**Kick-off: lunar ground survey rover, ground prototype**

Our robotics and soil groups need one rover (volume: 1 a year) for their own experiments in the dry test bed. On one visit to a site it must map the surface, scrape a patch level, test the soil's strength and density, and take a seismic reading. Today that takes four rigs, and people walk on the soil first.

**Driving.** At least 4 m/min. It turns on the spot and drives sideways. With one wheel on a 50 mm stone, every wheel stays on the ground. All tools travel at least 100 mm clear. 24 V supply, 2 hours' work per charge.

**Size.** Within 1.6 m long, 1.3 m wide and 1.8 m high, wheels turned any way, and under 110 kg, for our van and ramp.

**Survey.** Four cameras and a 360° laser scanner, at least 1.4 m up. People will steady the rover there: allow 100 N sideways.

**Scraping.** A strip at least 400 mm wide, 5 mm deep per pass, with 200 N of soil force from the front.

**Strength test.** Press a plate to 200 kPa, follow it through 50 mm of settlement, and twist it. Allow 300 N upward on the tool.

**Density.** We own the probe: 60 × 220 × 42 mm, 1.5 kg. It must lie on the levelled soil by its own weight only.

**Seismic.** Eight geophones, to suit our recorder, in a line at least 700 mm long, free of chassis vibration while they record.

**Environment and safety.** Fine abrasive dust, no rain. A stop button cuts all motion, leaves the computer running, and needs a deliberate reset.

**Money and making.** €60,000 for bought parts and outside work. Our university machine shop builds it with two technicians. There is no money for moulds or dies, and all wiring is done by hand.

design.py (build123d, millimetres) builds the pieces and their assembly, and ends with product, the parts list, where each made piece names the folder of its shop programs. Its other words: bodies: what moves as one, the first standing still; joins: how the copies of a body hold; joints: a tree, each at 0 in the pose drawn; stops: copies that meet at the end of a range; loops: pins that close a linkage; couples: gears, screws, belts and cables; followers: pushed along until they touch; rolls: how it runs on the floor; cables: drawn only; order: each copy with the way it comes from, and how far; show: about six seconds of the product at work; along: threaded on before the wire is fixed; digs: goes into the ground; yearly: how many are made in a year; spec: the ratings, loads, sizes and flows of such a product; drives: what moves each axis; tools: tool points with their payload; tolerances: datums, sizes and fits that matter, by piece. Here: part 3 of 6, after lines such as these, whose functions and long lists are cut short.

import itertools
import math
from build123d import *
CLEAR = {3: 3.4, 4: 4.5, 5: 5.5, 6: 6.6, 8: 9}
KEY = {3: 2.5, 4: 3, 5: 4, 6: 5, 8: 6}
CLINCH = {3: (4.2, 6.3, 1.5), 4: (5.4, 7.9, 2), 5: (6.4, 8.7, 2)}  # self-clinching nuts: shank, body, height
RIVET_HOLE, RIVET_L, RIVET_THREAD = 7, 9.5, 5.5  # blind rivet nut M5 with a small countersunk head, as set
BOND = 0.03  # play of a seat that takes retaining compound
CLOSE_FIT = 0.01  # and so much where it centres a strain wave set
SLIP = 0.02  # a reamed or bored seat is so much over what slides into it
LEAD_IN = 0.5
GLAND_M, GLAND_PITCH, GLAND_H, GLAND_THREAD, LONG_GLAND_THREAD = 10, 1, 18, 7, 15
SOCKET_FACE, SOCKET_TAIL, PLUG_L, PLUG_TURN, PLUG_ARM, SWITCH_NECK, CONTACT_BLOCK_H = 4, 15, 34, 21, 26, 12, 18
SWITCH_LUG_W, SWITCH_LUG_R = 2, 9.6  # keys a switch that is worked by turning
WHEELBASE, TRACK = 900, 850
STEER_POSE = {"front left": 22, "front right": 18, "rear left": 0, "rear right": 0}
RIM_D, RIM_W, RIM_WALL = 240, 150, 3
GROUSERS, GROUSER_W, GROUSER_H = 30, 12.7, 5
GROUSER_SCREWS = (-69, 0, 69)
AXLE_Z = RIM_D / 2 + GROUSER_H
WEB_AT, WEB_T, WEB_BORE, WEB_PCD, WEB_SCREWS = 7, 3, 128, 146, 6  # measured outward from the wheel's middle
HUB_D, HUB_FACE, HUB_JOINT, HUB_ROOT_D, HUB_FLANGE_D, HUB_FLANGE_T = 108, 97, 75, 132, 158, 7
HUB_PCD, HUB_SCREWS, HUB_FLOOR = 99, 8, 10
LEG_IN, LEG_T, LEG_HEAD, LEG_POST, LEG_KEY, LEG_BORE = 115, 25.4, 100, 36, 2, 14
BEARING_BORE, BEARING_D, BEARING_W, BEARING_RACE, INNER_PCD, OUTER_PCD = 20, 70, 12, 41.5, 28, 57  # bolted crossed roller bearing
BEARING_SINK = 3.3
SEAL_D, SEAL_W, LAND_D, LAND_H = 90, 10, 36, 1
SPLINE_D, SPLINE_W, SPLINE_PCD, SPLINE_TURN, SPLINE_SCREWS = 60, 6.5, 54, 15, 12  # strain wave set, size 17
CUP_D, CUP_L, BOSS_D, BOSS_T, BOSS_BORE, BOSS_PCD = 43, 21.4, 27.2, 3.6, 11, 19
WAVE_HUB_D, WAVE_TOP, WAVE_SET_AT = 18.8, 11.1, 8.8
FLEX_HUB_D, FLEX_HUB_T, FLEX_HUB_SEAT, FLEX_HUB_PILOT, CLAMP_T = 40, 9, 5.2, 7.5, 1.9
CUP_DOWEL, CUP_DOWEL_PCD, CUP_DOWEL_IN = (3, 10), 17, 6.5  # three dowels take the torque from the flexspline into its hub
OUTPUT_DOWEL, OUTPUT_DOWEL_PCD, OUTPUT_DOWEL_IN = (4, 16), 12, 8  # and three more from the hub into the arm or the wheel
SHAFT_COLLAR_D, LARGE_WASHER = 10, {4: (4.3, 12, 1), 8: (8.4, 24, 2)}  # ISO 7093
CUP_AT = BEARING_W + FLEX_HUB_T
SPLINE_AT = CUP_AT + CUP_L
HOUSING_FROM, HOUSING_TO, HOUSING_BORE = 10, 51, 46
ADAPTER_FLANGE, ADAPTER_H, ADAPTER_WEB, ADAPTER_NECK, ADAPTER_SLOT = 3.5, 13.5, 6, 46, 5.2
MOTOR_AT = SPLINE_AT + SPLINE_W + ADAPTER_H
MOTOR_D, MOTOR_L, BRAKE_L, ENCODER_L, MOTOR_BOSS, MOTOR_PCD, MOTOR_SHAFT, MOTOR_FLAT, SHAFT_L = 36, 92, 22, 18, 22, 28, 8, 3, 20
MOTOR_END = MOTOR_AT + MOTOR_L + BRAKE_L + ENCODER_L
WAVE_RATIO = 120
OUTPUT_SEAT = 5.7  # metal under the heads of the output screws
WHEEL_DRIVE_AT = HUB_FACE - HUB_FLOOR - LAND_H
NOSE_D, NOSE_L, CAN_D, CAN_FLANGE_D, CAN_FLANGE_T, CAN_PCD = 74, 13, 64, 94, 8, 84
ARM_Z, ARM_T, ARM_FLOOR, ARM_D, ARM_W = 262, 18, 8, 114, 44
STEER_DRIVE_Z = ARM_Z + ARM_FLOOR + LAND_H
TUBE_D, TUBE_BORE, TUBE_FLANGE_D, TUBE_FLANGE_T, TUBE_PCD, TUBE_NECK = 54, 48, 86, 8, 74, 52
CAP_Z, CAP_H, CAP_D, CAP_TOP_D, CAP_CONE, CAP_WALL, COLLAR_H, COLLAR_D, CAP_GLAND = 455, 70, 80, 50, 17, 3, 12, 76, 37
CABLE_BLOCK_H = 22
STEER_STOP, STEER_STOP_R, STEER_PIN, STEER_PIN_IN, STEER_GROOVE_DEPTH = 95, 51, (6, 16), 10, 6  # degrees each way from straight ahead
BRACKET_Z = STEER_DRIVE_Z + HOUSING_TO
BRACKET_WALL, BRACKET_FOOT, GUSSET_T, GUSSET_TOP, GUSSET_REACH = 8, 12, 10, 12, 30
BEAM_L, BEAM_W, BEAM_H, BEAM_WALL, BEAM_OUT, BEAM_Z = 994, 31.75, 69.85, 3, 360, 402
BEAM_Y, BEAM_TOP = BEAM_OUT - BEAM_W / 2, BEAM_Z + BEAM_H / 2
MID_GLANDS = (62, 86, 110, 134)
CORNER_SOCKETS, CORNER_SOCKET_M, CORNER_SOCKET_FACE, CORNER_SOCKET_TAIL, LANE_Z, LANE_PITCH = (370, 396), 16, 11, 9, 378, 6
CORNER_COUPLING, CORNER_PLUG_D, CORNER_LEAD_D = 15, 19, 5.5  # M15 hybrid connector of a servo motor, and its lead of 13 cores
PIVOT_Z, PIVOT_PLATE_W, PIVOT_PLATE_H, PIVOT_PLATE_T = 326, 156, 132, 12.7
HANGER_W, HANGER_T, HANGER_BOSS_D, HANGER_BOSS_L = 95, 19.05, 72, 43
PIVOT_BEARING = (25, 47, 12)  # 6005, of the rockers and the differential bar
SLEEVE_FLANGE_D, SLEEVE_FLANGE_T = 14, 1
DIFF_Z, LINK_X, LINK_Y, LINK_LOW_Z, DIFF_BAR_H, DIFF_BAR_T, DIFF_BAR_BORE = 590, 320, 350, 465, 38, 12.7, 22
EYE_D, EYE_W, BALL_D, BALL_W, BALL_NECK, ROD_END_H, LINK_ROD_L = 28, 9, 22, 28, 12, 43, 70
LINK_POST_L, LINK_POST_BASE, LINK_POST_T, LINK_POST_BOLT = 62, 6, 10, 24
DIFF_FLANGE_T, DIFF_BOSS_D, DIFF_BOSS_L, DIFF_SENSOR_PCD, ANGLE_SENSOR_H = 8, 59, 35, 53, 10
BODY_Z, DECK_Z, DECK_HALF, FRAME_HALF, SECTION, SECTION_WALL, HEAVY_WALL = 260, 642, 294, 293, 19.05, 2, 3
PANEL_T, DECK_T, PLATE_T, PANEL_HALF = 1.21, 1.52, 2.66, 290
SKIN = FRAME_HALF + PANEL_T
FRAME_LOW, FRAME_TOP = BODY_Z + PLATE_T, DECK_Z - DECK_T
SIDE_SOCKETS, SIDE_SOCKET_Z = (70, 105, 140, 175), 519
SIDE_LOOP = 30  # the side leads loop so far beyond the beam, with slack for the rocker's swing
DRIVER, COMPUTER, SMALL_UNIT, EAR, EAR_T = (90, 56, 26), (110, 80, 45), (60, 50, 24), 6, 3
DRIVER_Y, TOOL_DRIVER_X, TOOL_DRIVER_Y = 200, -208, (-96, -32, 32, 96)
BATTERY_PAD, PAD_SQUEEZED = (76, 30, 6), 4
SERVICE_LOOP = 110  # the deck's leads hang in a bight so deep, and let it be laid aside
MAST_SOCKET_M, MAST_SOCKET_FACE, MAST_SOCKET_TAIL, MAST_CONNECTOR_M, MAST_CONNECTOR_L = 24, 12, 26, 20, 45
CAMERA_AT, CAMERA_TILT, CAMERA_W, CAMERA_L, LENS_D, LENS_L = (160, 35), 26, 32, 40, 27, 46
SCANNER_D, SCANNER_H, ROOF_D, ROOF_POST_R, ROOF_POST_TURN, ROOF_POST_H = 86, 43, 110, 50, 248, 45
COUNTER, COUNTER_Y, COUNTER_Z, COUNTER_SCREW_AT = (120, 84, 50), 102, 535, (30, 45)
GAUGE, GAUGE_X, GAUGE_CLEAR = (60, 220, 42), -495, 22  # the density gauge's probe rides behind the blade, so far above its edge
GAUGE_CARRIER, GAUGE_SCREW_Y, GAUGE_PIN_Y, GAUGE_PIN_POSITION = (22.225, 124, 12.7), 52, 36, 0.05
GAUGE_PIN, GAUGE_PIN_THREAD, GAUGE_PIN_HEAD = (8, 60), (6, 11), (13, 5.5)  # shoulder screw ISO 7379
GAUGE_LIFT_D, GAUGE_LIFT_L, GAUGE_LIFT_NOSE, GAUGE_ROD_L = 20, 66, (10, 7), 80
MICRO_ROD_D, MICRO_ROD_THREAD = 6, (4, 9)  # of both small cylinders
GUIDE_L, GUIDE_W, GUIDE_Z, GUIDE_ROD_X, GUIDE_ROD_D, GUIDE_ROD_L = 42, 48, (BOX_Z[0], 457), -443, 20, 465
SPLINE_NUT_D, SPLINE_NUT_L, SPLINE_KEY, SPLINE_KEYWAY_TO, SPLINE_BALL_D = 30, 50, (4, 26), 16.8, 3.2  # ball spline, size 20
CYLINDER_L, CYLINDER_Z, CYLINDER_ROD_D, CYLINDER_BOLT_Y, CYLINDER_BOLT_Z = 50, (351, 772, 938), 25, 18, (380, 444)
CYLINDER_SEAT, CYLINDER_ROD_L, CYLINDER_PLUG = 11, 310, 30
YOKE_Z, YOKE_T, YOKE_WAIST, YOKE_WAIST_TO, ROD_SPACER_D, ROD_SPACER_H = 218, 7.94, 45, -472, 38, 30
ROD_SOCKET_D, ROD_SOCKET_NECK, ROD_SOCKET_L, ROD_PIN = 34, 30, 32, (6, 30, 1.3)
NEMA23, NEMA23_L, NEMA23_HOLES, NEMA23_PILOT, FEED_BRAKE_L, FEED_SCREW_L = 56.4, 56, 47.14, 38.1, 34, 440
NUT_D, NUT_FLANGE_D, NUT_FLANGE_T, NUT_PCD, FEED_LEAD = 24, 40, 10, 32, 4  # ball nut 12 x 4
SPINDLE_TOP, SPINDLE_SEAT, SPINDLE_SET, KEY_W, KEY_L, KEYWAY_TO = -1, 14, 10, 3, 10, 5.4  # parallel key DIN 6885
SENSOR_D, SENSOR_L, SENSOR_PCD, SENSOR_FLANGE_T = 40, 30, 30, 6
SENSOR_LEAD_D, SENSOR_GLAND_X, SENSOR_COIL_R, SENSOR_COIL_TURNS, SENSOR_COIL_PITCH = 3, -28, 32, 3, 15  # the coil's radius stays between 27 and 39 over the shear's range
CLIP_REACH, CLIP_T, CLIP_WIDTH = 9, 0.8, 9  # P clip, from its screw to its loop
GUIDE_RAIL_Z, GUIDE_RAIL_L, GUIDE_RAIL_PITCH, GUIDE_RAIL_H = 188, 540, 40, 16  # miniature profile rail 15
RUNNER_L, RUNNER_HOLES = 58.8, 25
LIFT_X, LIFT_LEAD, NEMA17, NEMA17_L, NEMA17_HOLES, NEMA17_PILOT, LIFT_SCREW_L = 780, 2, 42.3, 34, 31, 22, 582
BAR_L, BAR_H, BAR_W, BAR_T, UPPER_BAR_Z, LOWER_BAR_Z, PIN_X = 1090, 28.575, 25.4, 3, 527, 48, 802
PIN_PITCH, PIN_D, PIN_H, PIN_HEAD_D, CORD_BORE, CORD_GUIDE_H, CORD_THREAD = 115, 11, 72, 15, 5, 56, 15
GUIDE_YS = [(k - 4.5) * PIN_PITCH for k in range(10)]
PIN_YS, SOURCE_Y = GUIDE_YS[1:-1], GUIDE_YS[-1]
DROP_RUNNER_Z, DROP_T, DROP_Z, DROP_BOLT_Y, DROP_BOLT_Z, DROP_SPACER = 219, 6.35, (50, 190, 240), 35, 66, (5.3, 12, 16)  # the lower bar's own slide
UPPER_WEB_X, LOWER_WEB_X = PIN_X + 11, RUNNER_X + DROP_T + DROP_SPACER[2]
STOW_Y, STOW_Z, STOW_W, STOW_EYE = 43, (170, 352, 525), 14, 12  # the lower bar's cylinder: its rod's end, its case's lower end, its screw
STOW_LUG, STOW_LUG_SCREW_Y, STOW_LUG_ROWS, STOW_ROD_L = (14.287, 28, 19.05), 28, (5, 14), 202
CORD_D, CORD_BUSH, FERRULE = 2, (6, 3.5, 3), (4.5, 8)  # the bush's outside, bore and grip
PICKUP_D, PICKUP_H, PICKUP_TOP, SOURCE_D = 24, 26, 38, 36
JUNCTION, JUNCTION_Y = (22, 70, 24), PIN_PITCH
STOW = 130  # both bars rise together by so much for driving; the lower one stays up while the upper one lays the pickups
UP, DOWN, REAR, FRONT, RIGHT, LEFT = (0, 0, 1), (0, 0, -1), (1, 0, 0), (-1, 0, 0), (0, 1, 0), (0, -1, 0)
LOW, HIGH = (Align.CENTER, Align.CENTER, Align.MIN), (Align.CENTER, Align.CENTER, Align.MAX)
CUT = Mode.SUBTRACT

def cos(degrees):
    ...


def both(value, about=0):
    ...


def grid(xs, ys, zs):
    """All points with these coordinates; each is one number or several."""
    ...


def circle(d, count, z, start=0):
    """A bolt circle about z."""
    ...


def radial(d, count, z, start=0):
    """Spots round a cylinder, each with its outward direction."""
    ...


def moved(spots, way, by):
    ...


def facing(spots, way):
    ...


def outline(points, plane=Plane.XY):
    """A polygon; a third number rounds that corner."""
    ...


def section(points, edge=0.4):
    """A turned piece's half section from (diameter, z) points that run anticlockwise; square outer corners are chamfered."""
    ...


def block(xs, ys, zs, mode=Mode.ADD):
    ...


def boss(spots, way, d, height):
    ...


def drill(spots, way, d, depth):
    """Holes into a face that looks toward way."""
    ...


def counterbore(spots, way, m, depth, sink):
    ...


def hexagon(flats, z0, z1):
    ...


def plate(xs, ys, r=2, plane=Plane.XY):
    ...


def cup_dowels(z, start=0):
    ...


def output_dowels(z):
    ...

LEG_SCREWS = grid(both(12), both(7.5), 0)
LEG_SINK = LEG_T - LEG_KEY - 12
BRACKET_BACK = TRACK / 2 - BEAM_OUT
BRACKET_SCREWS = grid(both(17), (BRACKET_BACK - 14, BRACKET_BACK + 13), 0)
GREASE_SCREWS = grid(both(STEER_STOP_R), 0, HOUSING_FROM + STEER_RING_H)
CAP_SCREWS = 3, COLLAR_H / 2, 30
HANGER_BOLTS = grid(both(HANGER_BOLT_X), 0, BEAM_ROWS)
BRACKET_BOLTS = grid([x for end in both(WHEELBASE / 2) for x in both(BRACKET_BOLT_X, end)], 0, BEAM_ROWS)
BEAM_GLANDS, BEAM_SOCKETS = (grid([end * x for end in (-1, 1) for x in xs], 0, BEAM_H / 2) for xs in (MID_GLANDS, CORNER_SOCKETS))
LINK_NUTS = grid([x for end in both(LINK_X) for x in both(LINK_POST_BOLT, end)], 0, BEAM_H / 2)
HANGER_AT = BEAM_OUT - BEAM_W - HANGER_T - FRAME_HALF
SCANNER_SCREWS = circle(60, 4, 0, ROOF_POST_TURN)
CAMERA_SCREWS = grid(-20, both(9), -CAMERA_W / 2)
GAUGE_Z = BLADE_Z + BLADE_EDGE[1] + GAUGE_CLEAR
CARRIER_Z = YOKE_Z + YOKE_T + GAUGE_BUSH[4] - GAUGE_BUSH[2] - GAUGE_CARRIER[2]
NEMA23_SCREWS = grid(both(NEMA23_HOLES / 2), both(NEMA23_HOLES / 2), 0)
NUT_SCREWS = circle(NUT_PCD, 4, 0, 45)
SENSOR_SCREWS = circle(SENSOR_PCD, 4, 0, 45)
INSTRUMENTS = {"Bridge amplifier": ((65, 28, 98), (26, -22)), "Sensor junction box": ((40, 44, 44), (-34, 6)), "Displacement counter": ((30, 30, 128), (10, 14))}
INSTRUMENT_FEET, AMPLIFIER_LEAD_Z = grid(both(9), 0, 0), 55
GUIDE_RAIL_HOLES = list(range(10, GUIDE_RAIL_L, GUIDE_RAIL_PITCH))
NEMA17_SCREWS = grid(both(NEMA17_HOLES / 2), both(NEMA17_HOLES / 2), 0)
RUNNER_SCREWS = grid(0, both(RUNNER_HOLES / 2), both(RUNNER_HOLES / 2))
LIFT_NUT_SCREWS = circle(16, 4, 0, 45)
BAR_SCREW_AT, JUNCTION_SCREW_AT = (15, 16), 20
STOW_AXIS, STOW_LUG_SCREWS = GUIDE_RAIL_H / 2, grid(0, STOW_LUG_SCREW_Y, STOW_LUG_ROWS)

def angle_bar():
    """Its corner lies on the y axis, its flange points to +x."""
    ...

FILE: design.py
def make_upper_bar():
    x = UPPER_WEB_X + BAR_T - PIN_X
    with BuildPart() as part:
        angle_bar()
        drill(grid(x, PIN_YS, 0), DOWN, CLEAR[6], BAR_T)
        drill([(x, -SOURCE_Y, 0)], DOWN, CORD_BUSH[0], BAR_T)  # for the source's cord
        drill(grid(0, both(BAR_SCREW_AT[0]), BAR_SCREW_AT[1]), FRONT, CLEAR[5], BAR_T)
        drill(grid(0, both(JUNCTION_SCREW_AT, -JUNCTION_Y), BAR_SCREW_AT[1]), FRONT, CLEAR[3], BAR_T)
    return part.part


def make_lower_bar():
    with BuildPart() as part:
        angle_bar()
        drill(grid(PIN_X - LOWER_WEB_X, GUIDE_YS, 0), DOWN, CLEAR[6], BAR_T)
        drill(grid(0, both(DROP_BOLT_Y), DROP_BOLT_Z - LOWER_BAR_Z), FRONT, CLEAR[5], BAR_T)
    return part.part


def make_cord_pin():
    neck = PIN_H - 16
    with BuildPart() as part:
        revolve(section([(CORD_BORE, 0), (PIN_D, 0), (PIN_D, neck), (PIN_HEAD_D, neck), (PIN_HEAD_D, neck + 6), (8, PIN_H), (CORD_BORE, PIN_H)]), Axis.Z)
        drill([(0, 0, 0)], DOWN, 6, CORD_THREAD)
    return part.part


def make_cord_guide():
    waist, top = 17, 23
    with BuildPart() as part:
        revolve(section([(CORD_BORE, 0), (waist, 0), (waist, CORD_GUIDE_H - 28), (top, CORD_GUIDE_H - 4), (top, CORD_GUIDE_H), (CORD_BORE + 6, CORD_GUIDE_H), (CORD_BORE, CORD_GUIDE_H - 3)]), Axis.Z)
        drill([(0, 0, 0)], DOWN, 6, CORD_THREAD)
    return part.part


# ---------------------------------------------------------------- bought parts

SCREW_KINDS = {"Cap screw": "ISO4762", "Button screw": "ISO7380", "Countersunk screw": "ISO10642", "Set screw": "ISO4026"}
CAP_HEAD = {3: 5.5, 4: 7, 5: 8.5, 6: 10, 8: 13}
BUTTON_KEY = {3: 2, 4: 2.5, 5: 3, 6: 4, 8: 5}
BUTTON_HEAD = {3: 5.7, 4: 7.6, 5: 9.5, 6: 10.5, 8: 14}


def turned(points, edge=0):
    """A plain round part from its half section."""
    with BuildPart() as part:
        revolve(section(points, edge), Axis.Z)
    return part.part


def hex_socket(flats, top, depth):
    extrude(outline([p[:2] for p in circle(flats / cos(30), 6, 0)], Plane.XY.offset(top)), depth, dir=DOWN, mode=CUT)


def make_cap_screw(m, length, vent=0):
    with BuildPart() as part:
        revolve(section([(vent, -length), (m, -length), (m, 0), (CAP_HEAD[m], 0), (CAP_HEAD[m], m), (vent, m)], 0), Axis.Z)
        hex_socket(KEY[m], m, 0.55 * m)
    return part.part


def make_guide_screw():
    m, length, bore, head = 6, 16, 3, 4
    with BuildPart() as part:
        hexagon(10, 0, head)
        boss([(0, 0, 0)], DOWN, m, length)
        drill([(0, 0, head)], UP, bore, head + length)
        mouths = part.edges().filter_by(GeomType.CIRCLE).filter_by(lambda edge: edge.radius < 0.6 * bore).sort_by(Axis.Z)
        fillet(mouths[-1], 2.5)
        fillet(mouths[0], 0.8)
    return part.part


def make_button_screw(m, length):
    with BuildPart() as part:
        revolve(section([(0, -length), (m, -length), (m, 0), (BUTTON_HEAD[m], 0), (0.9 * BUTTON_HEAD[m], 0.22 * m), (0.8 * m, 0.55 * m), (0, 0.55 * m)], 0), Axis.Z)
        hex_socket(BUTTON_KEY[m], 0.55 * m, 0.35 * m)
    return part.part


def make_countersunk_screw(m, length):
    with BuildPart() as part:
        revolve(section([(0, -length), (m, -length), (m, -0.62 * m), (2.24 * m, 0), (0, 0)], 0), Axis.Z)
        hex_socket(BUTTON_KEY[m], 0, 0.4 * m)
    return part.part


def make_set_screw(m, length):
    with BuildPart() as part:
        revolve(section([(0, -length), (m, -length), (m, 0), (0, 0)], 0.35), Axis.Z)
        hex_socket(m / 2, 0, 0.65 * m)
    return part.part


def make_nut(m, flats, height):
    with BuildPart() as part:
        hexagon(flats, 0, height)
        drill([(0, 0, 0)], DOWN, m, height)
    return part.part


def make_shoulder_screw():
    (d, length), (m, tip), (head, high) = GAUGE_PIN, GAUGE_PIN_THREAD, GAUGE_PIN_HEAD
    with BuildPart() as part:
        revolve(section([(0, -length - tip), (m, -length - tip), (m, -length), (d - SLIP, -length), (d - SLIP, 0), (head, 0), (head, high), (0, high)], 0), Axis.Z)
        hex_socket(4, high, 3.3)
    return part.part


def make_ring(bore, outside, length):
    """A washer, a spacer or a ferrule."""
    return turned([(bore, 0), (outside, 0), (outside, length), (bore, length)])


def make_clinch_nut(m):
    shank, body, height = CLINCH[m]
    return turned([(m, -0.9), (shank, -0.9), (shank, 0), (body, 0), (body, height), (m, height)])


def make_dowel(d, length):
    return turned([(0, 0), (d, 0), (d, length), (0, length)], d / 10)


def make_stud(m, length):
    return turned([(0, -length), (m, -length), (m, 0), (0, 0)], 0.06 * m)


# thread: across flats, stud's length
STANDOFF = {3: (5.5, 6), 4: (7, 8)}


def make_standoff(m, length):
    flats, stud = STANDOFF[m]
    with BuildPart() as part:
        hexagon(flats, 0, length)
        boss([(0, 0, 0)], DOWN, m, stud)
        drill([(0, 0, length)], UP, m, min(2.5 * m, length - 2))
    return part.part


def make_gland(length):
    with BuildPart() as part:
        revolve(section([(0, -length), (GLAND_M, -length), (GLAND_M, 5.5), (14.5, 5.5), (14.5, 13), (10.4, GLAND_H), (0, GLAND_H)], 0), Axis.Z)
        hexagon(13, 0, 3.5)
        drill([(0, 0, GLAND_H)], UP, 6, GLAND_H + length)
    return part.part


def make_cable_bush(outside, bore, grip):
    barb = -grip - 0.1
    with BuildPart() as part:
        revolve(section([(bore, barb - 2.5), (outside - 0.6, barb - 2.5), (outside + 0.8, barb), (outside, barb), (outside, 0), (outside + 3, 0), (outside + 3, 1.5), (bore, 1.5)], 0), Axis.Z)
        block((0, outside), both(min(1.5, bore / 5)), both(grip + 3), CUT)  # slit, so that the barb can close
    return part.part


def make_cable_clip():
    """Its doubled tab lies on the face, under the screw; the loop lies toward -y."""
    loop = (0, -CLIP_REACH, SENSOR_LEAD_D / 2 + CLIP_T)
    with BuildPart() as part:
        extrude(plate(both(CLIP_WIDTH / 2), (-CLIP_REACH, CLIP_WIDTH / 2), 1), 2 * CLIP_T, dir=UP)
        boss(moved([loop], FRONT, CLIP_WIDTH / 2), REAR, SENSOR_LEAD_D + 2 * CLIP_T - 0.1, CLIP_WIDTH)
        drill(moved([loop], REAR, CLIP_WIDTH / 2), REAR, SENSOR_LEAD_D, CLIP_WIDTH)
        drill([(0, 0, 0)], DOWN, CLEAR[4], 2 * CLIP_T)
    return part.part


def make_rivet_nut():  # the collar that folds out behind the wall is left off
    neck = RIVET_THREAD - RIVET_L
    return turned([(5, -RIVET_L), (RIVET_HOLE, -RIVET_L), (RIVET_HOLE, -LEAD_IN), (RIVET_HOLE + 2 * LEAD_IN, 0), (5.6, 0), (5.6, neck), (5, neck)])


def make_spring_pin(d, length, taper):
    wall = 0.2 * d
    with BuildPart() as part:
        Cylinder(d / 2, length, align=HIGH)
        chamfer(part.edges().filter_by(GeomType.CIRCLE), taper, wall / 2)
        drill([(0, 0, 0)], UP, d - 2 * wall, length)
        block(both(0.06 * d), (-d, 0), (-length, 0), CUT)
    return part.part


def make_battery_pad():
    with BuildPart() as part:
        Box(*BATTERY_PAD, align=HIGH)
    return part.part


def make_inner_ring(bore, outside, width):
    race = bore + 0.32 * (outside - bore)
    return turned([(bore, 0), (race, 0), (race, width), (bore, width)], 0.3)


def make_outer_ring(bore, outside, width):
    race = bore + 0.32 * (outside - bore) + 0.1
    return turned([(race, 0), (outside, 0), (outside, width), (race, width)], 0.3)


def make_circlip(groove, t, back, lug):
    inner, gap = groove / 2, 3.3
    with BuildPart() as part:
        with BuildSketch():
            with Locations((0, 0.4)):
                Circle(inner + back - 0.4)
            with Locations((0, 2 - inner - lug)):
                Rectangle(10, 4)
            Circle(inner, mode=CUT)
            Rectangle(gap, 3 * inner, align=(Align.CENTER, Align.MAX), mode=CUT)
        extrude(amount=t)
    return part.part

def make_output_bearing_outer():
    race, v, mid = BEARING_RACE + 0.5, 3.4, BEARING_W / 2
    with BuildPart() as part:
        revolve(section([(race, 0), (BEARING_D, 0), (BEARING_D, BEARING_W), (race, BEARING_W), (race, mid + v), (race + 2 * v, mid), (race, mid - v)], 0.6), Axis.Z)
        drill(circle(OUTER_PCD, 6, 0), DOWN, CLEAR[3], BEARING_W)
        drill(circle(OUTER_PCD, 6, 0), DOWN, 6.5, BEARING_SINK)
    return part.part


def make_output_bearing_inner():
    race, v, mid = BEARING_RACE - 0.5, 3.4, BEARING_W / 2
    with BuildPart() as part:
        revolve(section([(BEARING_BORE, 0), (race, 0), (race, mid - v), (race + 2 * v + 0.8, mid), (race, mid + v), (race, BEARING_W), (BEARING_BORE, BEARING_W)], 0.6), Axis.Z)
        drill(circle(INNER_PCD, 6, 0), DOWN, 3, BEARING_W)
    return part.part


def make_lip_seal():
    shape = [(0.22, 0), (0.93, 0), (1, 0.1), (1, 0.9), (0.93, 1), (0.76, 1), (0.72, 0.28), (0.3, 0.28), (0.36, 0.88), (0.23, 0.95), (0, 0.72), (0.2, 0.28)]
    return turned([(BEARING_D + u * (SEAL_D - BEARING_D), v * SEAL_W) for u, v in shape])


def make_circular_spline():
    with BuildPart() as part:
        revolve(section([(CUP_D + 0.3, 0), (SPLINE_D, 0), (SPLINE_D, SPLINE_W), (CUP_D + 0.3, SPLINE_W)], 0.6), Axis.Z)
        drill(circle(SPLINE_PCD, SPLINE_SCREWS, 0), DOWN, 3.5, SPLINE_W)
    return part.part


def make_flexspline():
    low, wall, bore = -CUP_L, 0.5, CUP_D - 1.7
    with BuildPart() as part:
        revolve(section([(BOSS_BORE, low), (BOSS_D, low), (BOSS_D, low + 0.3), (bore - 2.5, low + 0.3), (bore + 2 * wall, low + 2), (bore + 2 * wall, -wall), (CUP_D, 0), (CUP_D, SPLINE_W),
                         (bore, SPLINE_W), (bore, low + 2.3), (bore - 3, low + 0.8), (BOSS_D, low + 0.8), (BOSS_D, low + BOSS_T), (BOSS_BORE, low + BOSS_T)], 0), Axis.Z)
        drill(circle(BOSS_PCD, 6, low), DOWN, 3.5, BOSS_T)
        drill(cup_dowels(low, -30), DOWN, CUP_DOWEL[0] + SLIP, BOSS_T)
    return part.part


WAVE_SET_SCREWS = [((WAVE_HUB_D / 2, 0, WAVE_SET_AT), REAR), ((0, -WAVE_HUB_D / 2, WAVE_SET_AT), LEFT)]


def make_wave_generator():
    plug, top = CUP_D - 2, SPLINE_W - 0.3
    with BuildPart() as part:
        revolve(section([(MOTOR_SHAFT, 0), (plug, 0), (plug, top), (plug - 3, top), (plug - 3, top - 2), (plug - 8, top - 2), (plug - 8, top), (WAVE_HUB_D, top), (WAVE_HUB_D, WAVE_TOP),
                         (MOTOR_SHAFT, WAVE_TOP)], 0), Axis.Z)
        for spot, way in WAVE_SET_SCREWS:
            drill([spot], way, 3, WAVE_HUB_D / 2 - 1)
    return part.part


MOTOR_SCREWS = circle(MOTOR_PCD, 4, 0, 45)


def make_gear_motor(length):
    with BuildPart() as part:
        revolve(section([(0, -2), (MOTOR_BOSS, -2), (MOTOR_BOSS, 0), (MOTOR_D, 0), (MOTOR_D, 32), (MOTOR_D - 1, 32), (MOTOR_D - 1, 34), (MOTOR_D, 34), (MOTOR_D, length), (0, length)]), Axis.Z)
        drill([(0, 0, -2)], DOWN, MOTOR_SHAFT + 0.05, 22)
        drill(MOTOR_SCREWS, DOWN, 3, 7.5)
    return part.part


def make_drive_shaft():
    """The wave generator is drawn against its collar by a screw in its end."""
    d, end, shoulder = MOTOR_SHAFT - CLOSE_FIT, 0.5 - SHAFT_L, WAVE_TOP - SHAFT_L
    with BuildPart() as part:
        revolve(section([(0, end), (d, end), (d, shoulder), (SHAFT_COLLAR_D, shoulder), (SHAFT_COLLAR_D, -2.5), (d, -2.5), (d, 20), (0, 20)], 0.3), Axis.Z)
        block((MOTOR_FLAT, MOTOR_SHAFT), both(MOTOR_SHAFT), (end, shoulder), CUT)
        drill([(0, 0, end)], DOWN, 4, 8)
    return part.part


def make_keyed_shaft():
    d = MOTOR_SHAFT - BOND
    with BuildPart() as part:
        revolve(section([(0, -SHAFT_L), (d, -SHAFT_L), (d, 20), (0, 20)]), Axis.Z)
        block((0, KEYWAY_TO - 0.2), both(KEY_W / 2 - 0.01), (1 - SHAFT_L, 1 + KEY_L - SHAFT_L))
    return part.part


def make_can(d, z0, z1):
    """A round housing on a motor's tail, or a plain round body."""
    return turned([(0, z0), (d, z0), (d, z1), (0, z1)], 0.8)


def make_rod_end():
    shank = 15
    with BuildPart() as part:
        boss([(0, -EYE_W / 2, 0)], RIGHT, EYE_D, EYE_W)
        revolve(section([(0, -ROD_END_H), (shank, -ROD_END_H), (shank, -EYE_D / 2 - 4), (EYE_W - 0.5, 1.5 - EYE_D / 2), (0, 1.5 - EYE_D / 2)]), Axis.Z)
        hexagon(16, -ROD_END_H, 7 - ROD_END_H)
        Sphere(BALL_D / 2 + 0.02, mode=CUT)
        drill([(0, 0, -ROD_END_H)], DOWN, 10, 20)
    return part.part


def make_rod_end_ball():
    with BuildPart() as part:
        Sphere(BALL_D / 2, rotation=(90, 0, 0))
        boss([(0, -BALL_W / 2, 0)], RIGHT, BALL_NECK, BALL_W)
        drill([(0, BALL_W / 2, 0)], RIGHT, 8.05, BALL_W)
    return part.part


def make_angle_sensor():
    room = PIVOT_BEARING[1] - 4
    with BuildPart() as part:
        revolve(section([(room, 0), (DIFF_BOSS_D - 1, 0), (DIFF_BOSS_D - 1, ANGLE_SENSOR_H), (0, ANGLE_SENSOR_H), (0, 6), (room, 6)]), Axis.Z)
        drill(circle(DIFF_SENSOR_PCD, 2, 0), DOWN, CLEAR[3], ANGLE_SENSOR_H)
    return part.part


def make_socket():
    with BuildPart() as part:
        revolve(section([(0, -SOCKET_TAIL), (16, -SOCKET_TAIL), (16, 0), (20, 0), (20, SOCKET_FACE), (12, SOCKET_FACE), (12, -5), (0, -5)]), Axis.Z)
    return part.part


def make_screw_in_socket(m, tail, face, coupling):
    """Its coupling thread lies above the wall that it sits on."""
    return turned([(0, -tail), (m, -tail), (m, 0), (m + 4.5, 0), (m + 4.5, face), (coupling, face), (coupling, face - 9), (0, face - 9)], 0.4)


def make_mast_connector():
    m = MAST_CONNECTOR_M
    return turned([(0, -8.5), (m, -8.5), (m, 0), (m + 7, 0), (m + 7, 14), (m + 3, 14), (m + 3, MAST_CONNECTOR_L), (0, MAST_CONNECTOR_L)], 0.4)


def plug_ring():
    revolve(section([(0, -8.5), (12, -8.5), (12, 0), (17, 0), (17, 11), (0, 11)]), Axis.Z)


def make_straight_plug():
    with BuildPart() as part:
        plug_ring()
        revolve(section([(0, 11), (15, 11), (15, PLUG_L - 10), (9, PLUG_L), (0, PLUG_L)], 0), Axis.Z)
    return part.part


def make_corner_plug():
    m, d = CORNER_COUPLING, CORNER_PLUG_D
    return turned([(0, -8.5), (m, -8.5), (m, 0), (d, 0), (d, 11), (d - 2, 11), (d - 2, PLUG_L - 8), (11, PLUG_L), (0, PLUG_L)], 0.4)


def make_angled_plug():
    with BuildPart() as part:
        plug_ring()
        revolve(section([(0, 11), (16, 11), (16, PLUG_TURN + 6), (11, PLUG_TURN + 9), (0, PLUG_TURN + 9)], 0), Axis.Z)
        boss([(0, 0, PLUG_TURN)], REAR, 11, PLUG_ARM)
    return part.part


def panel_neck(depth):
    revolve(section([(0, -depth), (16, -depth), (16, 0), (20, 0), (20, 5), (0, 5)]), Axis.Z)


def keyed_neck():
    panel_neck(SWITCH_NECK)
    block((0, SWITCH_LUG_R), both(SWITCH_LUG_W / 2), (0.2 - DECK_T, 0))


def make_reset_button():
    return turned([(0, -SWITCH_NECK), (16, -SWITCH_NECK), (16, 0), (19, 0), (18, 2), (12, 2), (12, 1.5), (0, 1.5)])


def make_stop_button():
    with BuildPart() as part:
        keyed_neck()
        revolve(section([(0, 5), (14, 5), (14, 13), (30, 13), (30, 22), (24, 26), (0, 27)], 0), Axis.Z)
    return part.part


def make_isolator():
    with BuildPart() as part:
        keyed_neck()
        revolve(section([(0, 5), (34, 5), (34, 18), (30, 21), (0, 21)]), Axis.Z)
        extrude(plate(both(16), both(5), 3, Plane.XY.offset(21)), 11, dir=UP)
    return part.part


def make_contact_block(width):
    with BuildPart() as part:
        extrude(plate(both(width / 2), both(width / 2), 2, Plane.XY.offset(-SWITCH_NECK)), CONTACT_BLOCK_H, dir=DOWN)
    return part.part


def make_antenna():
    with BuildPart() as part:
        panel_neck(SWITCH_NECK)
        revolve(section([(0, 5), (16, 5), (11, 70), (0, 72)], 0), Axis.Z)
    return part.part


def make_cased_unit(size):
    """A case with an ear at each end."""
    length, width, height = size
    with BuildPart() as part:
        extrude(plate(both(length / 2), both(width / 2), 3), height, dir=UP)
        extrude(plate(both(length / 2 + 2 * EAR), both(width / 2 - 5), 3), EAR_T, dir=UP)
        drill(grid(both(length / 2 + EAR), 0, 0), DOWN, CLEAR[4], EAR_T)
    return part.part


def make_case(size, feet=(), m=3):
    """A plain case with tapped holes in its underside."""
    with BuildPart() as part:
        extrude(plate(both(size[0] / 2), both(size[1] / 2), 3), size[2], dir=UP)
        chamfer(part.edges().group_by(Axis.Z)[-1], 1)
        if feet:
            drill(feet, DOWN, m, 2.5 * m)
    return part.part


def seam(length, width, z):
    """The joint round a case, as a fine groove."""
    extrude(plate(both(length), both(width), 1, Plane.XY.offset(z)) - plate(both(length / 2 - 0.5), both(width / 2 - 0.5), 4, Plane.XY.offset(z)), 0.8, dir=UP, mode=CUT)


def make_amplifier():
    length, width, height = INSTRUMENTS["Bridge amplifier"][0]
    with BuildPart() as part:
        extrude(plate(both(length / 2), both(height / 2, height / 2), 5, Plane.XZ), width / 2, both=True)
        extrude(plate(both(length / 2 - 6), (6, height - 6), 2, Plane.XZ.offset(width / 2)), 1, dir=RIGHT, mode=CUT)  # its face, within a bezel
        extrude(plate(both(9), both(4), 2, Plane.XY.offset(height)), 5, dir=UP)  # a D socket and its two jack screws
        boss(grid(both(12.5), 0, height), UP, 5, 6)
        block((-length / 2 - 9, -length / 2), both(6), (58, 86))  # terminals of the bridges
        boss([(length / 2, 0, AMPLIFIER_LEAD_Z)], REAR, 10, 8)
        drill(INSTRUMENT_FEET, DOWN, 3, 7.5)
    return part.part


def make_camera():
    with BuildPart() as part:
        extrude(plate(both(CAMERA_W / 2), both(CAMERA_W / 2), 3, Plane.YZ), CAMERA_L, dir=FRONT)
        boss([(0, 0, 0)], REAR, LENS_D - 4, LENS_L)
        for x in (3, 17, LENS_L - 14):  # iris, focus and hood
            boss([(x, 0, 0)], REAR, LENS_D, 14 - 3 * (x < 30))
        drill([(LENS_L, 0, 0)], REAR, LENS_D - 5, 4)
        drill(CAMERA_SCREWS, DOWN, 3, 4.5)
    return part.part


def make_scanner():
    d, h = SCANNER_D, SCANNER_H
    with BuildPart() as part:
        revolve(section([(0, 0), (d, 0), (d, 10), (d - 3, 10), (d - 3, h - 10), (d, h - 10), (d, h), (0, h)], 0.8), Axis.Z)
        drill(SCANNER_SCREWS, DOWN, 4, 8.5)
    return part.part


COUNTER_FEET = grid(both(COUNTER_SCREW_AT[1]), both(COUNTER_SCREW_AT[0]), 0)
GAUGE_SCREWS = grid(-GAUGE[0] / 2, both(GAUGE_SCREW_Y), CARRIER_Z + GAUGE_CARRIER[2] / 2 - GAUGE_Z)


def make_density_gauge():
    length, width, height = GAUGE
    with BuildPart() as part:
        extrude(plate(both(length / 2), both(width / 2), 8), height, dir=UP)
        chamfer(part.edges().group_by(Axis.Z)[0], 4)
        drill(GAUGE_SCREWS, FRONT, 5, 10)
    return part.part


def make_gauge_lift():  # its nose screws into the yoke
    (m, nose), bore, d = GAUGE_LIFT_NOSE, MICRO_ROD_D + 0.05, GAUGE_LIFT_D
    deep = CARRIER_Z + GAUGE_ROD_L + 1 - YOKE_Z - YOKE_T
    return turned([(bore, -nose), (m, -nose), (m, 0), (d, 0), (d, GAUGE_LIFT_L), (0, GAUGE_LIFT_L), (0, deep), (bore, deep)], 0.4)


def make_micro_rod(length):
    m, deep = MICRO_ROD_THREAD
    return turned([(m, 0), (MICRO_ROD_D, 0), (MICRO_ROD_D, length), (0, length), (0, deep), (m, deep)])


def make_cylinder():
    low, joint, top = CYLINDER_Z
    half = CYLINDER_L / 2
    with BuildPart() as part:
        extrude(plate(both(half), both(half), 2, Plane.XY.offset(low)), joint - low, dir=UP)
        extrude(plate(both(half - 1.5), both(half - 1.5), 2, Plane.XY.offset(joint)), top - joint, dir=UP)
        for z, width in ((low + 18, CYLINDER_L), (top - 6, CYLINDER_L - 3)):  # end caps
            seam(width, width, z)
        revolve(section([(0, top), (17, top), (17, top + 12), (10, top + CYLINDER_PLUG), (0, top + CYLINDER_PLUG)]), Axis.Z)
        drill([(0, 0, low)], DOWN, CYLINDER_ROD_D + 0.05, CYLINDER_ROD_L - 40)
        counterbore(grid(-half, both(CYLINDER_BOLT_Y), CYLINDER_BOLT_Z), FRONT, 5, CYLINDER_L, CYLINDER_L - CYLINDER_SEAT)
        for spot, way in (((-half, 0, joint - 62), FRONT), ((0, -half, joint - 62), LEFT)):  # grease and trunnion holes
            drill([spot], way, 13, 6)
    return part.part


def make_tapped_rod(d, length):
    return turned([(8, 0), (d, 0), (d, length), (0, length), (0, 20), (8, 20)], 0.5)


SPLINE_GROOVES = circle(GUIDE_ROD_D, 4, 0, 45)


def make_spline_shaft():
    plain = ROD_SOCKET_L + YOKE_T + 5
    with BuildPart() as part:
        revolve(section([(0, 0), (GUIDE_ROD_D, 0), (GUIDE_ROD_D, GUIDE_ROD_L), (0, GUIDE_ROD_L)], 0.5), Axis.Z)
        drill(moved(SPLINE_GROOVES, UP, GUIDE_ROD_L), UP, SPLINE_BALL_D, GUIDE_ROD_L - plain)
        drill([(0, GUIDE_ROD_D / 2, ROD_SOCKET_L / 2)], RIGHT, ROD_PIN[0], GUIDE_ROD_D)
    return part.part


def make_spline_nut():
    width, length = SPLINE_KEY
    with BuildPart() as part:
        revolve(section([(GUIDE_ROD_D + 0.5, 0), (SPLINE_NUT_D, 0), (SPLINE_NUT_D, SPLINE_NUT_L), (GUIDE_ROD_D + 0.5, SPLINE_NUT_L)], 0.5), Axis.Z)
        boss(moved(SPLINE_GROOVES, UP, 3), UP, SPLINE_BALL_D - SLIP, SPLINE_NUT_L - 6)
        block((SPLINE_NUT_D / 2 - 2, SPLINE_KEYWAY_TO - 0.2), both(width / 2 - 0.01), both(length / 2, SPLINE_NUT_L / 2))
    return part.part


def make_ball_bush(bore, outside, length):
    return turned([(bore + 0.03, 0), (outside, 0), (outside, length), (bore + 0.03, length)], 0.5)


def make_flanged_bush():
    return turned([(8.05, -6.5), (10, -6.5), (10, 0), (15, 0), (15, 1), (8.05, 1)])


def make_slide_bush(bore, outside, length, flange, t):
    return turned([(bore + 0.03, t - length), (outside, t - length), (outside, 0), (flange, 0), (flange, t), (bore + 0.03, t)])


def stepper_case(width, length, pilot, pilot_h, shaft):
    extrude(plate(both(width / 2), both(width / 2), 4), length, dir=UP)
    boss([(0, 0, 0)], DOWN, pilot, pilot_h)
    drill([(0, 0, -pilot_h)], DOWN, shaft + 0.05, pilot_h + 20)


def make_feed_motor():
    with BuildPart() as part:
        stepper_case(NEMA23, NEMA23_L, NEMA23_PILOT, 1.6, 8)
        drill(NEMA23_SCREWS, DOWN, 5.1, 5)
        drill(moved(NEMA23_SCREWS, UP, NEMA23_L), UP, 12, NEMA23_L - 5)
    return part.part


def make_feed_screw():
    return turned([(0, -FEED_SCREW_L - 17), (8, -FEED_SCREW_L - 17), (8, -FEED_SCREW_L), (12, -FEED_SCREW_L), (12, -4), (8, -4), (8, 20), (0, 20)], 0.4)


def make_ball_nut():
    with BuildPart() as part:
        revolve(section([(12.1, -NUT_FLANGE_T), (NUT_FLANGE_D, -NUT_FLANGE_T), (NUT_FLANGE_D, 0), (NUT_D, 0), (NUT_D, 30), (12.1, 30)]), Axis.Z)
        block(both(15), both(NUT_FLANGE_D), both(40), Mode.INTERSECT)
        drill(NUT_SCREWS, UP, CLEAR[4], NUT_FLANGE_T)
    return part.part


def make_force_sensor():
    with BuildPart() as part:
        revolve(section([(0, -SENSOR_L), (SENSOR_D, -SENSOR_L), (SENSOR_D, 0), (0, 0)]), Axis.Z)
        drill(SENSOR_SCREWS, UP, 3, 7.5)
        drill(moved(SENSOR_SCREWS, DOWN, SENSOR_L), DOWN, 3, 7.5)
    return part.part


def make_lift_motor():
    with BuildPart() as part:
        stepper_case(NEMA17, NEMA17_L, NEMA17_PILOT, 2, 8)
        drill(NEMA17_SCREWS, DOWN, 3, 5)
        seam(NEMA17, NEMA17, NEMA17_L - 20)  # the encoder's cap, and its service socket
        block((-NEMA17 / 2, 4 - NEMA17 / 2), (2, 14), (NEMA17_L - 13, NEMA17_L - 6), CUT)
    return part.part


def make_lift_screw():
    return turned([(0, -LIFT_SCREW_L), (8, -LIFT_SCREW_L), (8, 20), (0, 20)], 0.5)


def make_lift_nut():
    with BuildPart() as part:
        revolve(section([(8.05, -11.5), (10.2, -11.5), (10.2, 0), (22, 0), (22, 3.5), (8.05, 3.5)], 0), Axis.Z)
        drill(LIFT_NUT_SCREWS, DOWN, 3.5, 3.5)
    return part.part


RAIL_SECTION = [(0, 7.5), (6, 7.5), (7, 6.5), (8, 7.5), (10, 7.5)]  # height above the seat, half width


def make_guide_rail():
    with BuildPart() as part:
        extrude(outline([(x, -y) for x, y in RAIL_SECTION] + RAIL_SECTION[::-1]), GUIDE_RAIL_L, dir=UP)
        drill(grid(10, 0, GUIDE_RAIL_HOLES), REAR, 3.5, 10)
        drill(grid(10, 0, GUIDE_RAIL_HOLES), REAR, 6, 4.5)
    return part.part


def make_runner():
    way = [(x + 0.03 * (x == 10), y + 0.03) for x, y in RAIL_SECTION]
    with BuildPart() as part:
        block((4, GUIDE_RAIL_H), both(16), both(RUNNER_L / 2))
        extrude(outline([(x, -y) for x, y in way] + way[::-1]), RUNNER_L / 2, both=True, mode=CUT)
        drill(moved(RUNNER_SCREWS, REAR, GUIDE_RAIL_H), REAR, 3, 4)
    return part.part


def make_stow_cylinder():  # x is 0 on the column's back
    end, low, top = STOW_Z
    with BuildPart() as part:
        extrude(plate(both(STOW_W / 2, STOW_AXIS), both(STOW_W / 2), 2, Plane.XY.offset(low)), top - STOW_EYE / 2 - low, dir=UP)
        block((0, GUIDE_RAIL_H), both(STOW_EYE / 2 - 1), both(STOW_EYE / 2, top))
        drill([(0, 0, top)], FRONT, CLEAR[4], GUIDE_RAIL_H)
        drill([(STOW_AXIS, 0, low)], DOWN, MICRO_ROD_D + 0.05, end + STOW_ROD_L + STOW + 1 - low)
    return part.part


JUNCTION_FEET = grid(0, both(JUNCTION_SCREW_AT), 0)


def make_pickup(d):
    return turned([(0, -PICKUP_H), (d, -PICKUP_H), (d, -6), (8, -3), (8, 0), (0, 0)], 0.8)


# ---------------------------------------------------------------- putting it together

PLACES, BODIES = {}, {"body": []}
JOINS, JOINTS, STOPS, LOOPS, COUPLES, FOLLOWERS, DRIVES, CABLES = [], [], [], [], [], [], [], []


def listed(vector):
    return [round(v, 4) + 0.0 for v in vector]


class Bench:
    """Notes where each copy lies, what it moves with and how it gets there. Places and ways are given in the bench's frame."""

    def __init__(self, frame=Pos(), body="body", steps=None):
        self.frame, self.body, self.steps = frame, body, [] if steps is None else steps

    def at(self, frame=Pos(), body=None):
        """The same work, seen from another frame or for another body."""
        return Bench(self.frame * frame, body or self.body, self.steps)

    def aside(self, frame=Pos(), body=None):
        """A new bench for a group."""
        return Bench(self.frame * frame, body or self.body)

    def point(self, spot):
        return listed((self.frame * Pos(spot)).position)

    def way(self, way):
        return listed(((self.frame * Pos(way)).position - self.frame.position).normalized())

    def spot(self, spot, way=None):
        """A point of a cable."""
        return [self.body, self.point(spot)] + ([self.way(way)] if way else [])

    def copy(self, piece, place=Pos(), body=None):
        PLACES.setdefault(piece, []).append(self.frame * place)
        name = f"{piece}-{len(PLACES[piece])}"
        BODIES.setdefault(body or self.body, []).append(name)
        return name

    def step(self, names, way=UP, travel=80):
        self.steps.append({"put": names, "from": self.way(way), "travel": travel} if self.steps else {"put": names})
        return names

    def put(self, piece, place=Pos(), way=UP, travel=80, body=None):
        return self.step([self.copy(piece, place, body)], way, travel)[0]

    def several(self, piece, places, way=UP, travel=80):
        return self.step([self.copy(piece, place) for place in places], way, travel)

    def screws(self, piece, spots, way, travel=80):
        return self.several(piece, facing(spots, way), way, travel)

    def mount(self, name, group, way=UP, travel=80):
        self.steps.append({"group": name, "steps": group.steps})
        self.steps.append({"put": ["@" + name], **({"from": self.way(way), "travel": travel} if any("put" in s for s in self.steps) else {})})

    def bearing(self, size, place, way, inner_body, outer_body, travel=60):
        inner, outer = self.step([self.copy(f"Bearing {size} {ring} ring", place, body) for ring, body in (("inner", inner_body), ("outer", outer_body))], way, travel)
        return inner, outer

    def joint(self, name, kind, moves, spot=(0, 0, 0), axis=UP, **more):
        JOINTS.append({"name": name, "type": kind, "on": self.body, "moves": moves, "at": self.point(spot), "axis": self.way(axis), **more})


def join(kind, piece, *others):
    JOINS.extend([piece, other, kind] for other in others)


def cable(d, *points, finish="black rubber"):
    """A point without a direction is a corner, and is rounded."""
    through, spots = [], [Vector(p[1]) for p in points]
    for k, (body, _, *way) in enumerate(points):
        before, after = spots[k] - spots[max(k - 1, 0)], spots[min(k + 1, len(spots) - 1)] - spots[k]
        if way or not before.length or not after.length:
            through.append([body, listed(spots[k]), way[0] if way else listed((before + after).normalized())])
        else:
            reach = min(4 * d * math.tan(math.radians(before.get_angle(after) / 2)) + 1, 0.49 * before.length, 0.49 * after.length)
            through += [[body, listed(spots[k] + v.normalized() * r), listed(v.normalized())] for v, r in ((before, -reach), (after, reach))]
    CABLES.append({"d": d, "finish": finish, "through": through})


def hoop(d, start, end, top, finish="black rubber"):
    """A lead inside the body: up from one terminal, across and down to another."""
    cable(d, *[["body", list(p)] for p in (start, (*start[:2], top), (*end[:2], top), end)], finish=finish)


def deck_lead(d, start, end, top, finish="black rubber"):
    """A lead from under the deck, with its service loop."""
    bight = Vector(start[:2]) + (Vector(end[:2]) - Vector(start[:2])).normalized() * 10 * d
    low = top - SERVICE_LOOP
    cable(d, *[["body", list(p)] for p in (start, (*start[:2], low), (bight.X, bight.Y, low), (bight.X, bight.Y, top), (*end[:2], top), end)], finish=finish)


def build_drive(name, base, housing, output, turn=0):
    """A motor, strain wave set and output bearing in their housing, and that housing's name; base is the frame of the bearing's output face."""
    bench, rotor = base.aside(), name + " rotor"
    out = bench.at(Rot(0, 0, turn), output)
    bench.step([bench.copy("Output bearing outer ring"), out.copy("Output bearing inner ring")])
    hub = out.aside(Pos(0, 0, BEARING_W))
    join("press", hub.put("Flexspline hub"), *hub.screws("Cup dowel", cup_dowels(FLEX_HUB_T - CUP_DOWEL_IN), UP, 20),
         *hub.screws("Output dowel", output_dowels(OUTPUT_DOWEL_IN - FLEX_HUB_PILOT), DOWN, 20))
    out.mount(name + " hub", hub)
    out.screws("Cap screw M3x10", circle(INNER_PCD, 6, BEARING_W + FLEX_HUB_SEAT), UP)
    flexspline = out.put("Flexspline", Pos(0, 0, SPLINE_AT) * Rot(0, 0, 30))
    out.put("Clamp ring", Pos(0, 0, CUP_AT + BOSS_T))
    out.screws("Cap screw M3x10", circle(BOSS_PCD, 6, CUP_AT + BOSS_T + CLAMP_T, 30), UP)
    shell = bench.put(housing)
    bench.screws("Cap screw M3x16", circle(OUTER_PCD, 6, BEARING_SINK), DOWN)
    bench.put("Circular spline", Pos(0, 0, SPLINE_AT) * Rot(0, 0, SPLINE_TURN))

    motor, flange = bench.aside(), Pos(0, 0, MOTOR_AT)
    case, shaft, _, _ = motor.step([motor.copy("Drive motor", flange), motor.copy("Drive motor shaft", flange, rotor), motor.copy("Drive brake", flange), motor.copy("Drive encoder", flange)])
    motor.put("Motor adapter", Pos(0, 0, MOTOR_AT - ADAPTER_H), DOWN)
    motor.screws("Cap screw M3x12", moved(MOTOR_SCREWS, UP, MOTOR_AT - ADAPTER_WEB), DOWN)
    wave = motor.at(Pos(0, 0, SPLINE_AT), rotor)
    generator = wave.put("Wave generator", way=DOWN)
    wave.screws("Large washer M4", [(0, 0, 0)], DOWN)
    wave.screws("Cap screw M4x8", [(0, 0, -LARGE_WASHER[4][2])], DOWN)
    for (spot, way), shaft_r in zip(WAVE_SET_SCREWS, (MOTOR_FLAT, (MOTOR_SHAFT - CLOSE_FIT) / 2)):
        wave.screws("Set screw M3x5", moved([spot], way, shaft_r + 5 - WAVE_HUB_D / 2), way)
    bench.mount(name + " motor", motor)
    bench.screws("Cap screw M3x16", circle(SPLINE_PCD, SPLINE_SCREWS, SPLINE_AT + SPLINE_W + ADAPTER_FLANGE, SPLINE_TURN), UP, 170)

    steers = housing == "Steering housing"
    bench.joint(name, "hinge", output, **({"range": list(both(STEER_STOP, -turn))} if steers else {}))
    bench.joint(rotor, "hinge", rotor)
    COUPLES.append({"follows": rotor, "drive": name, "ratio": -WAVE_RATIO, "between": [generator, flexspline], "unit": True})
    DRIVES.append({"joint": name, "by": [case, shaft], "rated": 20, "peak": 50, "speed": 30 if steers else 42, "brake": True})
    return bench, shell


SEAL_PLACE = Pos(0, 0, SEAL_W - LAND_H) * Rot(180, 0, 0)  # in a drive's frame
OUTPUT_SCREWS = circle(INNER_PCD, 6, -OUTPUT_SEAT)
WHEELS = []


def build_wheel(base):
    bench = base.aside()
    rim = bench.put("Wheel rim")
    treads = [Rot(0, 0, 360 * k / GROUSERS) * Pos(0, -RIM_D / 2, 0) * Rot(90, 0, 90) for k in range(GROUSERS)]
    WHEELS.append([base.body, rim, *bench.several("Grouser", treads, UP, RIM_W + 10)])
    for tread in treads:
        bench.at(tread).screws("Countersunk screw M3x8", grid(GROUSER_SCREWS, 0, GROUSER_H), UP, 20)
    bench.put("Wheel hub")
    bench.screws("Cap screw M5x10", circle(WEB_PCD, WEB_SCREWS, WEB_AT), DOWN, 100)
    cover = bench.aside(Pos(0, 0, HUB_FACE) * Rot(180, 0, 0))
    join("press", cover.put("Hub cover"), cover.put("Lip seal", Pos(0, 0, HUB_FLOOR + LAND_H) * SEAL_PLACE))
    bench.mount(base.body + " cover", cover)
    bench.screws("Button screw M4x30", circle(HUB_PCD, HUB_SCREWS, HUB_FACE), UP)
    return bench


def build_corner(name, base):
    """base stands on the floor under the steering axis, its y points inboard."""
    leg_body, wheel_body = name + " leg", name + " wheel"
    steering, housing = build_drive(name + " steering", base.at(Pos(0, 0, STEER_DRIVE_Z)), "Steering housing", leg_body, STEER_POSE[name])
    steering.screws("Cap screw M4x5", GREASE_SCREWS, UP, 170)
    corner = steering.at(Pos(0, 0, -STEER_DRIVE_Z))
    steered = corner.at(Rot(0, 0, STEER_POSE[name]), leg_body)
    arm = steered.aside(Pos(0, 0, ARM_Z))
    holder, seal = arm.put("Steering arm"), arm.put("Lip seal", Pos(0, 0, ARM_FLOOR + LAND_H) * SEAL_PLACE)
    pin = arm.put("Steering stop pin", Pos(0, STEER_STOP_R, ARM_T - STEER_PIN_IN))
    join("press", holder, seal, pin)
    STOPS.extend({"joint": name + " steering", "at": at, "between": [pin, housing]} for at in both(STEER_STOP, -STEER_POSE[name]))
    steered.mount(name + " arm", arm, DOWN)
    steered.screws("Cap screw M3x12", moved(OUTPUT_SCREWS, UP, STEER_DRIVE_Z), DOWN)

    top = corner.at(Pos(0, 0, BRACKET_Z))
    top.put("Steering tube", travel=170)
    top.screws("Cap screw M4x16", circle(TUBE_PCD, 6, TUBE_FLANGE_T), UP, 170)
    top.put("Corner bracket", travel=170)
    top.screws("Cap screw M6x20", moved(BRACKET_SCREWS, UP, BRACKET_FOOT), UP, 170)
    cap = corner.at(Pos(0, 0, CAP_Z))
    cap.put("Cap collar")
    cap.put("Steering cap")
    for spot, way in radial(CAP_D, *CAP_SCREWS):
        cap.screws("Button screw M3x16", [spot], way)
    cap.screws("Cable gland", [(0, CAP_D / 2, CAP_GLAND)], RIGHT)

    axle = steered.at(Pos(0, 0, AXLE_Z) * Rot(90, 0, 0))  # z points outboard
    inward = Pos(0, 0, WHEEL_DRIVE_AT) * Rot(180, 0, 0)
    drive, _ = build_drive(wheel_body, axle.at(inward), "Drive housing", wheel_body)
    drive.put("Motor can", Pos(0, 0, HOUSING_TO), UP, 170)
    drive.screws("Cap screw M5x16", circle(CAN_PCD, 6, HOUSING_TO - CAN_FLANGE_T), DOWN)
    leg = drive.at(inward.inverse() * Pos(0, 0, -LEG_IN - LEG_T / 2))
    leg.put("Wheel leg", way=DOWN)
    leg.screws("Cap screw M5x20", circle(CAN_PCD, 6, LEG_SINK), DOWN)
    steered.mount(name + " wheel drive", drive, DOWN)
    knee = steered.at(Pos(0, LEG_IN, ARM_Z + ARM_T))
    knee.put("Cable block", way=RIGHT)
    knee.screws("Cap screw M5x50", moved(LEG_SCREWS, UP, CABLE_BLOCK_H), UP, 230)
    knee.screws("Cable gland", [(0, 0, CABLE_BLOCK_H)], UP, 230)
    axle.mount(wheel_body, build_wheel(axle.at(body=wheel_body)), UP, 200)
    axle.at(inward, wheel_body).screws("Cap screw M3x12", OUTPUT_SCREWS, DOWN)
    return corner, steered

def corner_cables(side, beam, corner, steered, end):
    """Two leads for each motor run through the beam to one socket near its open end, where the corner's lead plugs in."""
    inboard, top, bend = BRACKET_BACK + BEAM_W / 2, BEAM_TOP + CORNER_SOCKET_FACE + PLUG_L, 4 * CORNER_LEAD_D
    tails = {
        CORNER_SOCKETS[0]: [corner.spot((-end * 52, inboard + 22, 522), (end, 0.3, 0)), corner.spot((0, 74, CAP_Z + CAP_GLAND), LEFT), corner.spot((0, CAP_D / 2, CAP_Z + CAP_GLAND), LEFT),
                            corner.spot((0, bend, CAP_Z + CAP_GLAND), LEFT), corner.spot((0, 0, CAP_Z + CAP_GLAND - bend), DOWN), corner.spot((0, 0, STEER_DRIVE_Z + MOTOR_END), DOWN)],
        CORNER_SOCKETS[1]: [corner.spot((-end * 28, 128, 534), (end * 0.4, 1, 0)), corner.spot((0, 172, 455), DOWN), steered.spot((0, LEG_IN, ARM_Z + ARM_T + CABLE_BLOCK_H + GLAND_H), DOWN),
                            steered.spot((0, LEG_IN, AXLE_Z + 60), DOWN), steered.spot((0, LEG_IN - 4, AXLE_Z + 12), DOWN)]}
    for way_out, tail in tails.items():
        cable(CORNER_LEAD_D, beam.spot((end * way_out, -BEAM_Y, top), UP), *tail)
    for k, (socket, gland) in enumerate(zip(SIDE_SOCKETS, MID_GLANDS)):
        way_out, height, x = CORNER_SOCKETS[1 - k // 2] + 5 * (0.5 - k % 2), LANE_Z + LANE_PITCH * k, end * socket
        cable(4, side.spot((x, -SKIN - SOCKET_FACE - PLUG_L, SIDE_SOCKET_Z), LEFT), side.spot((end * (0.7 * socket + 0.3 * gland), -BEAM_OUT - SIDE_LOOP, SIDE_SOCKET_Z - 12), (-0.4 * end, 0, -1)),
              beam.spot((end * gland, -BEAM_Y, BEAM_TOP + GLAND_H), DOWN), beam.spot((end * gland, -BEAM_Y, BEAM_TOP - GLAND_THREAD), DOWN), beam.spot((end * gland, -BEAM_Y, height)),
              beam.spot((end * way_out, -BEAM_Y, height)), beam.spot((end * way_out, -BEAM_Y, BEAM_TOP - CORNER_SOCKET_TAIL)))
        cable(4, side.spot((x, SOCKET_TAIL - SKIN, SIDE_SOCKET_Z)), side.spot((x, -DRIVER_Y - 30, SIDE_SOCKET_Z)), side.spot((x, -DRIVER_Y - 30, FRAME_LOW + DRIVER[2])))


PIVOT = Pos(0, -FRAME_HALF, PIVOT_Z) * Rot(90, 0, 0)  # on the left side; z points outboard
STOP_PAIRS = {}


def build_rocker(name, side, rear):
    """side is the rover's frame, turned so that this rocker lies on the left; rear is the sign of x toward the rear there."""
    body = name + " rocker"
    bench = side.aside(body=body)
    beam = bench.at(Pos(0, -BEAM_Y, BEAM_Z))
    join("crimp", beam.put("Beam"), *beam.screws("Rivet nut", [p for p in LINK_NUTS if p[0] * rear > 0], UP, 20))
    beam.screws("Beam sleeve", moved(HANGER_BOLTS, LEFT, BEAM_W / 2), LEFT)
    hanger = bench.aside(PIVOT * Pos(0, 0, HANGER_AT))
    STOP_PAIRS[name] = [hanger.put("Hanger")]
    _, inner = hanger.bearing(6005, Pos(), DOWN, "body", body)
    hanger.put("Bearing spacer", Pos(0, 0, PIVOT_BEARING[2]), body="body")
    _, outer = hanger.bearing(6005, Pos(0, 0, HANGER_BOSS_L - PIVOT_BEARING[2]), UP, "body", body)
    join("press", STOP_PAIRS[name][0], inner, outer)
    beam.mount(name + " hanger", hanger, RIGHT)
    beam.screws("Button screw M6x45", moved(HANGER_BOLTS, LEFT, BEAM_W / 2 + SLEEVE_FLANGE_T), LEFT)
    beam.screws("Corner socket", BEAM_SOCKETS, UP)  # its two leads go in through its hole and out through the glands, and get their side plugs afterwards
    beam.screws("Cable gland", BEAM_GLANDS, UP)
    post = beam.at(Pos(rear * LINK_X, 0, BEAM_H / 2))
    post.put("Link post")
    post.screws("Cap screw M5x16", grid(both(LINK_POST_BOLT), 0, LINK_POST_BASE), UP)
    for end, label in ((-rear, "front"), (rear, "rear")):
        corner, steered = build_corner(f"{label} {name}", bench.at(Pos(end * WHEELBASE / 2, -TRACK / 2, 0)))
        bench.mount(f"{label} {name} corner", corner, LEFT, 260)
        corner_cables(side, bench, corner, steered, end)
    beam.screws("Cap screw M6x12", moved(BRACKET_BOLTS, LEFT, BEAM_W / 2 - BEAM_WALL), RIGHT, 120)
    beam.screws("Corner plug", moved(BEAM_SOCKETS, UP, CORNER_SOCKET_FACE), UP)
    return bench
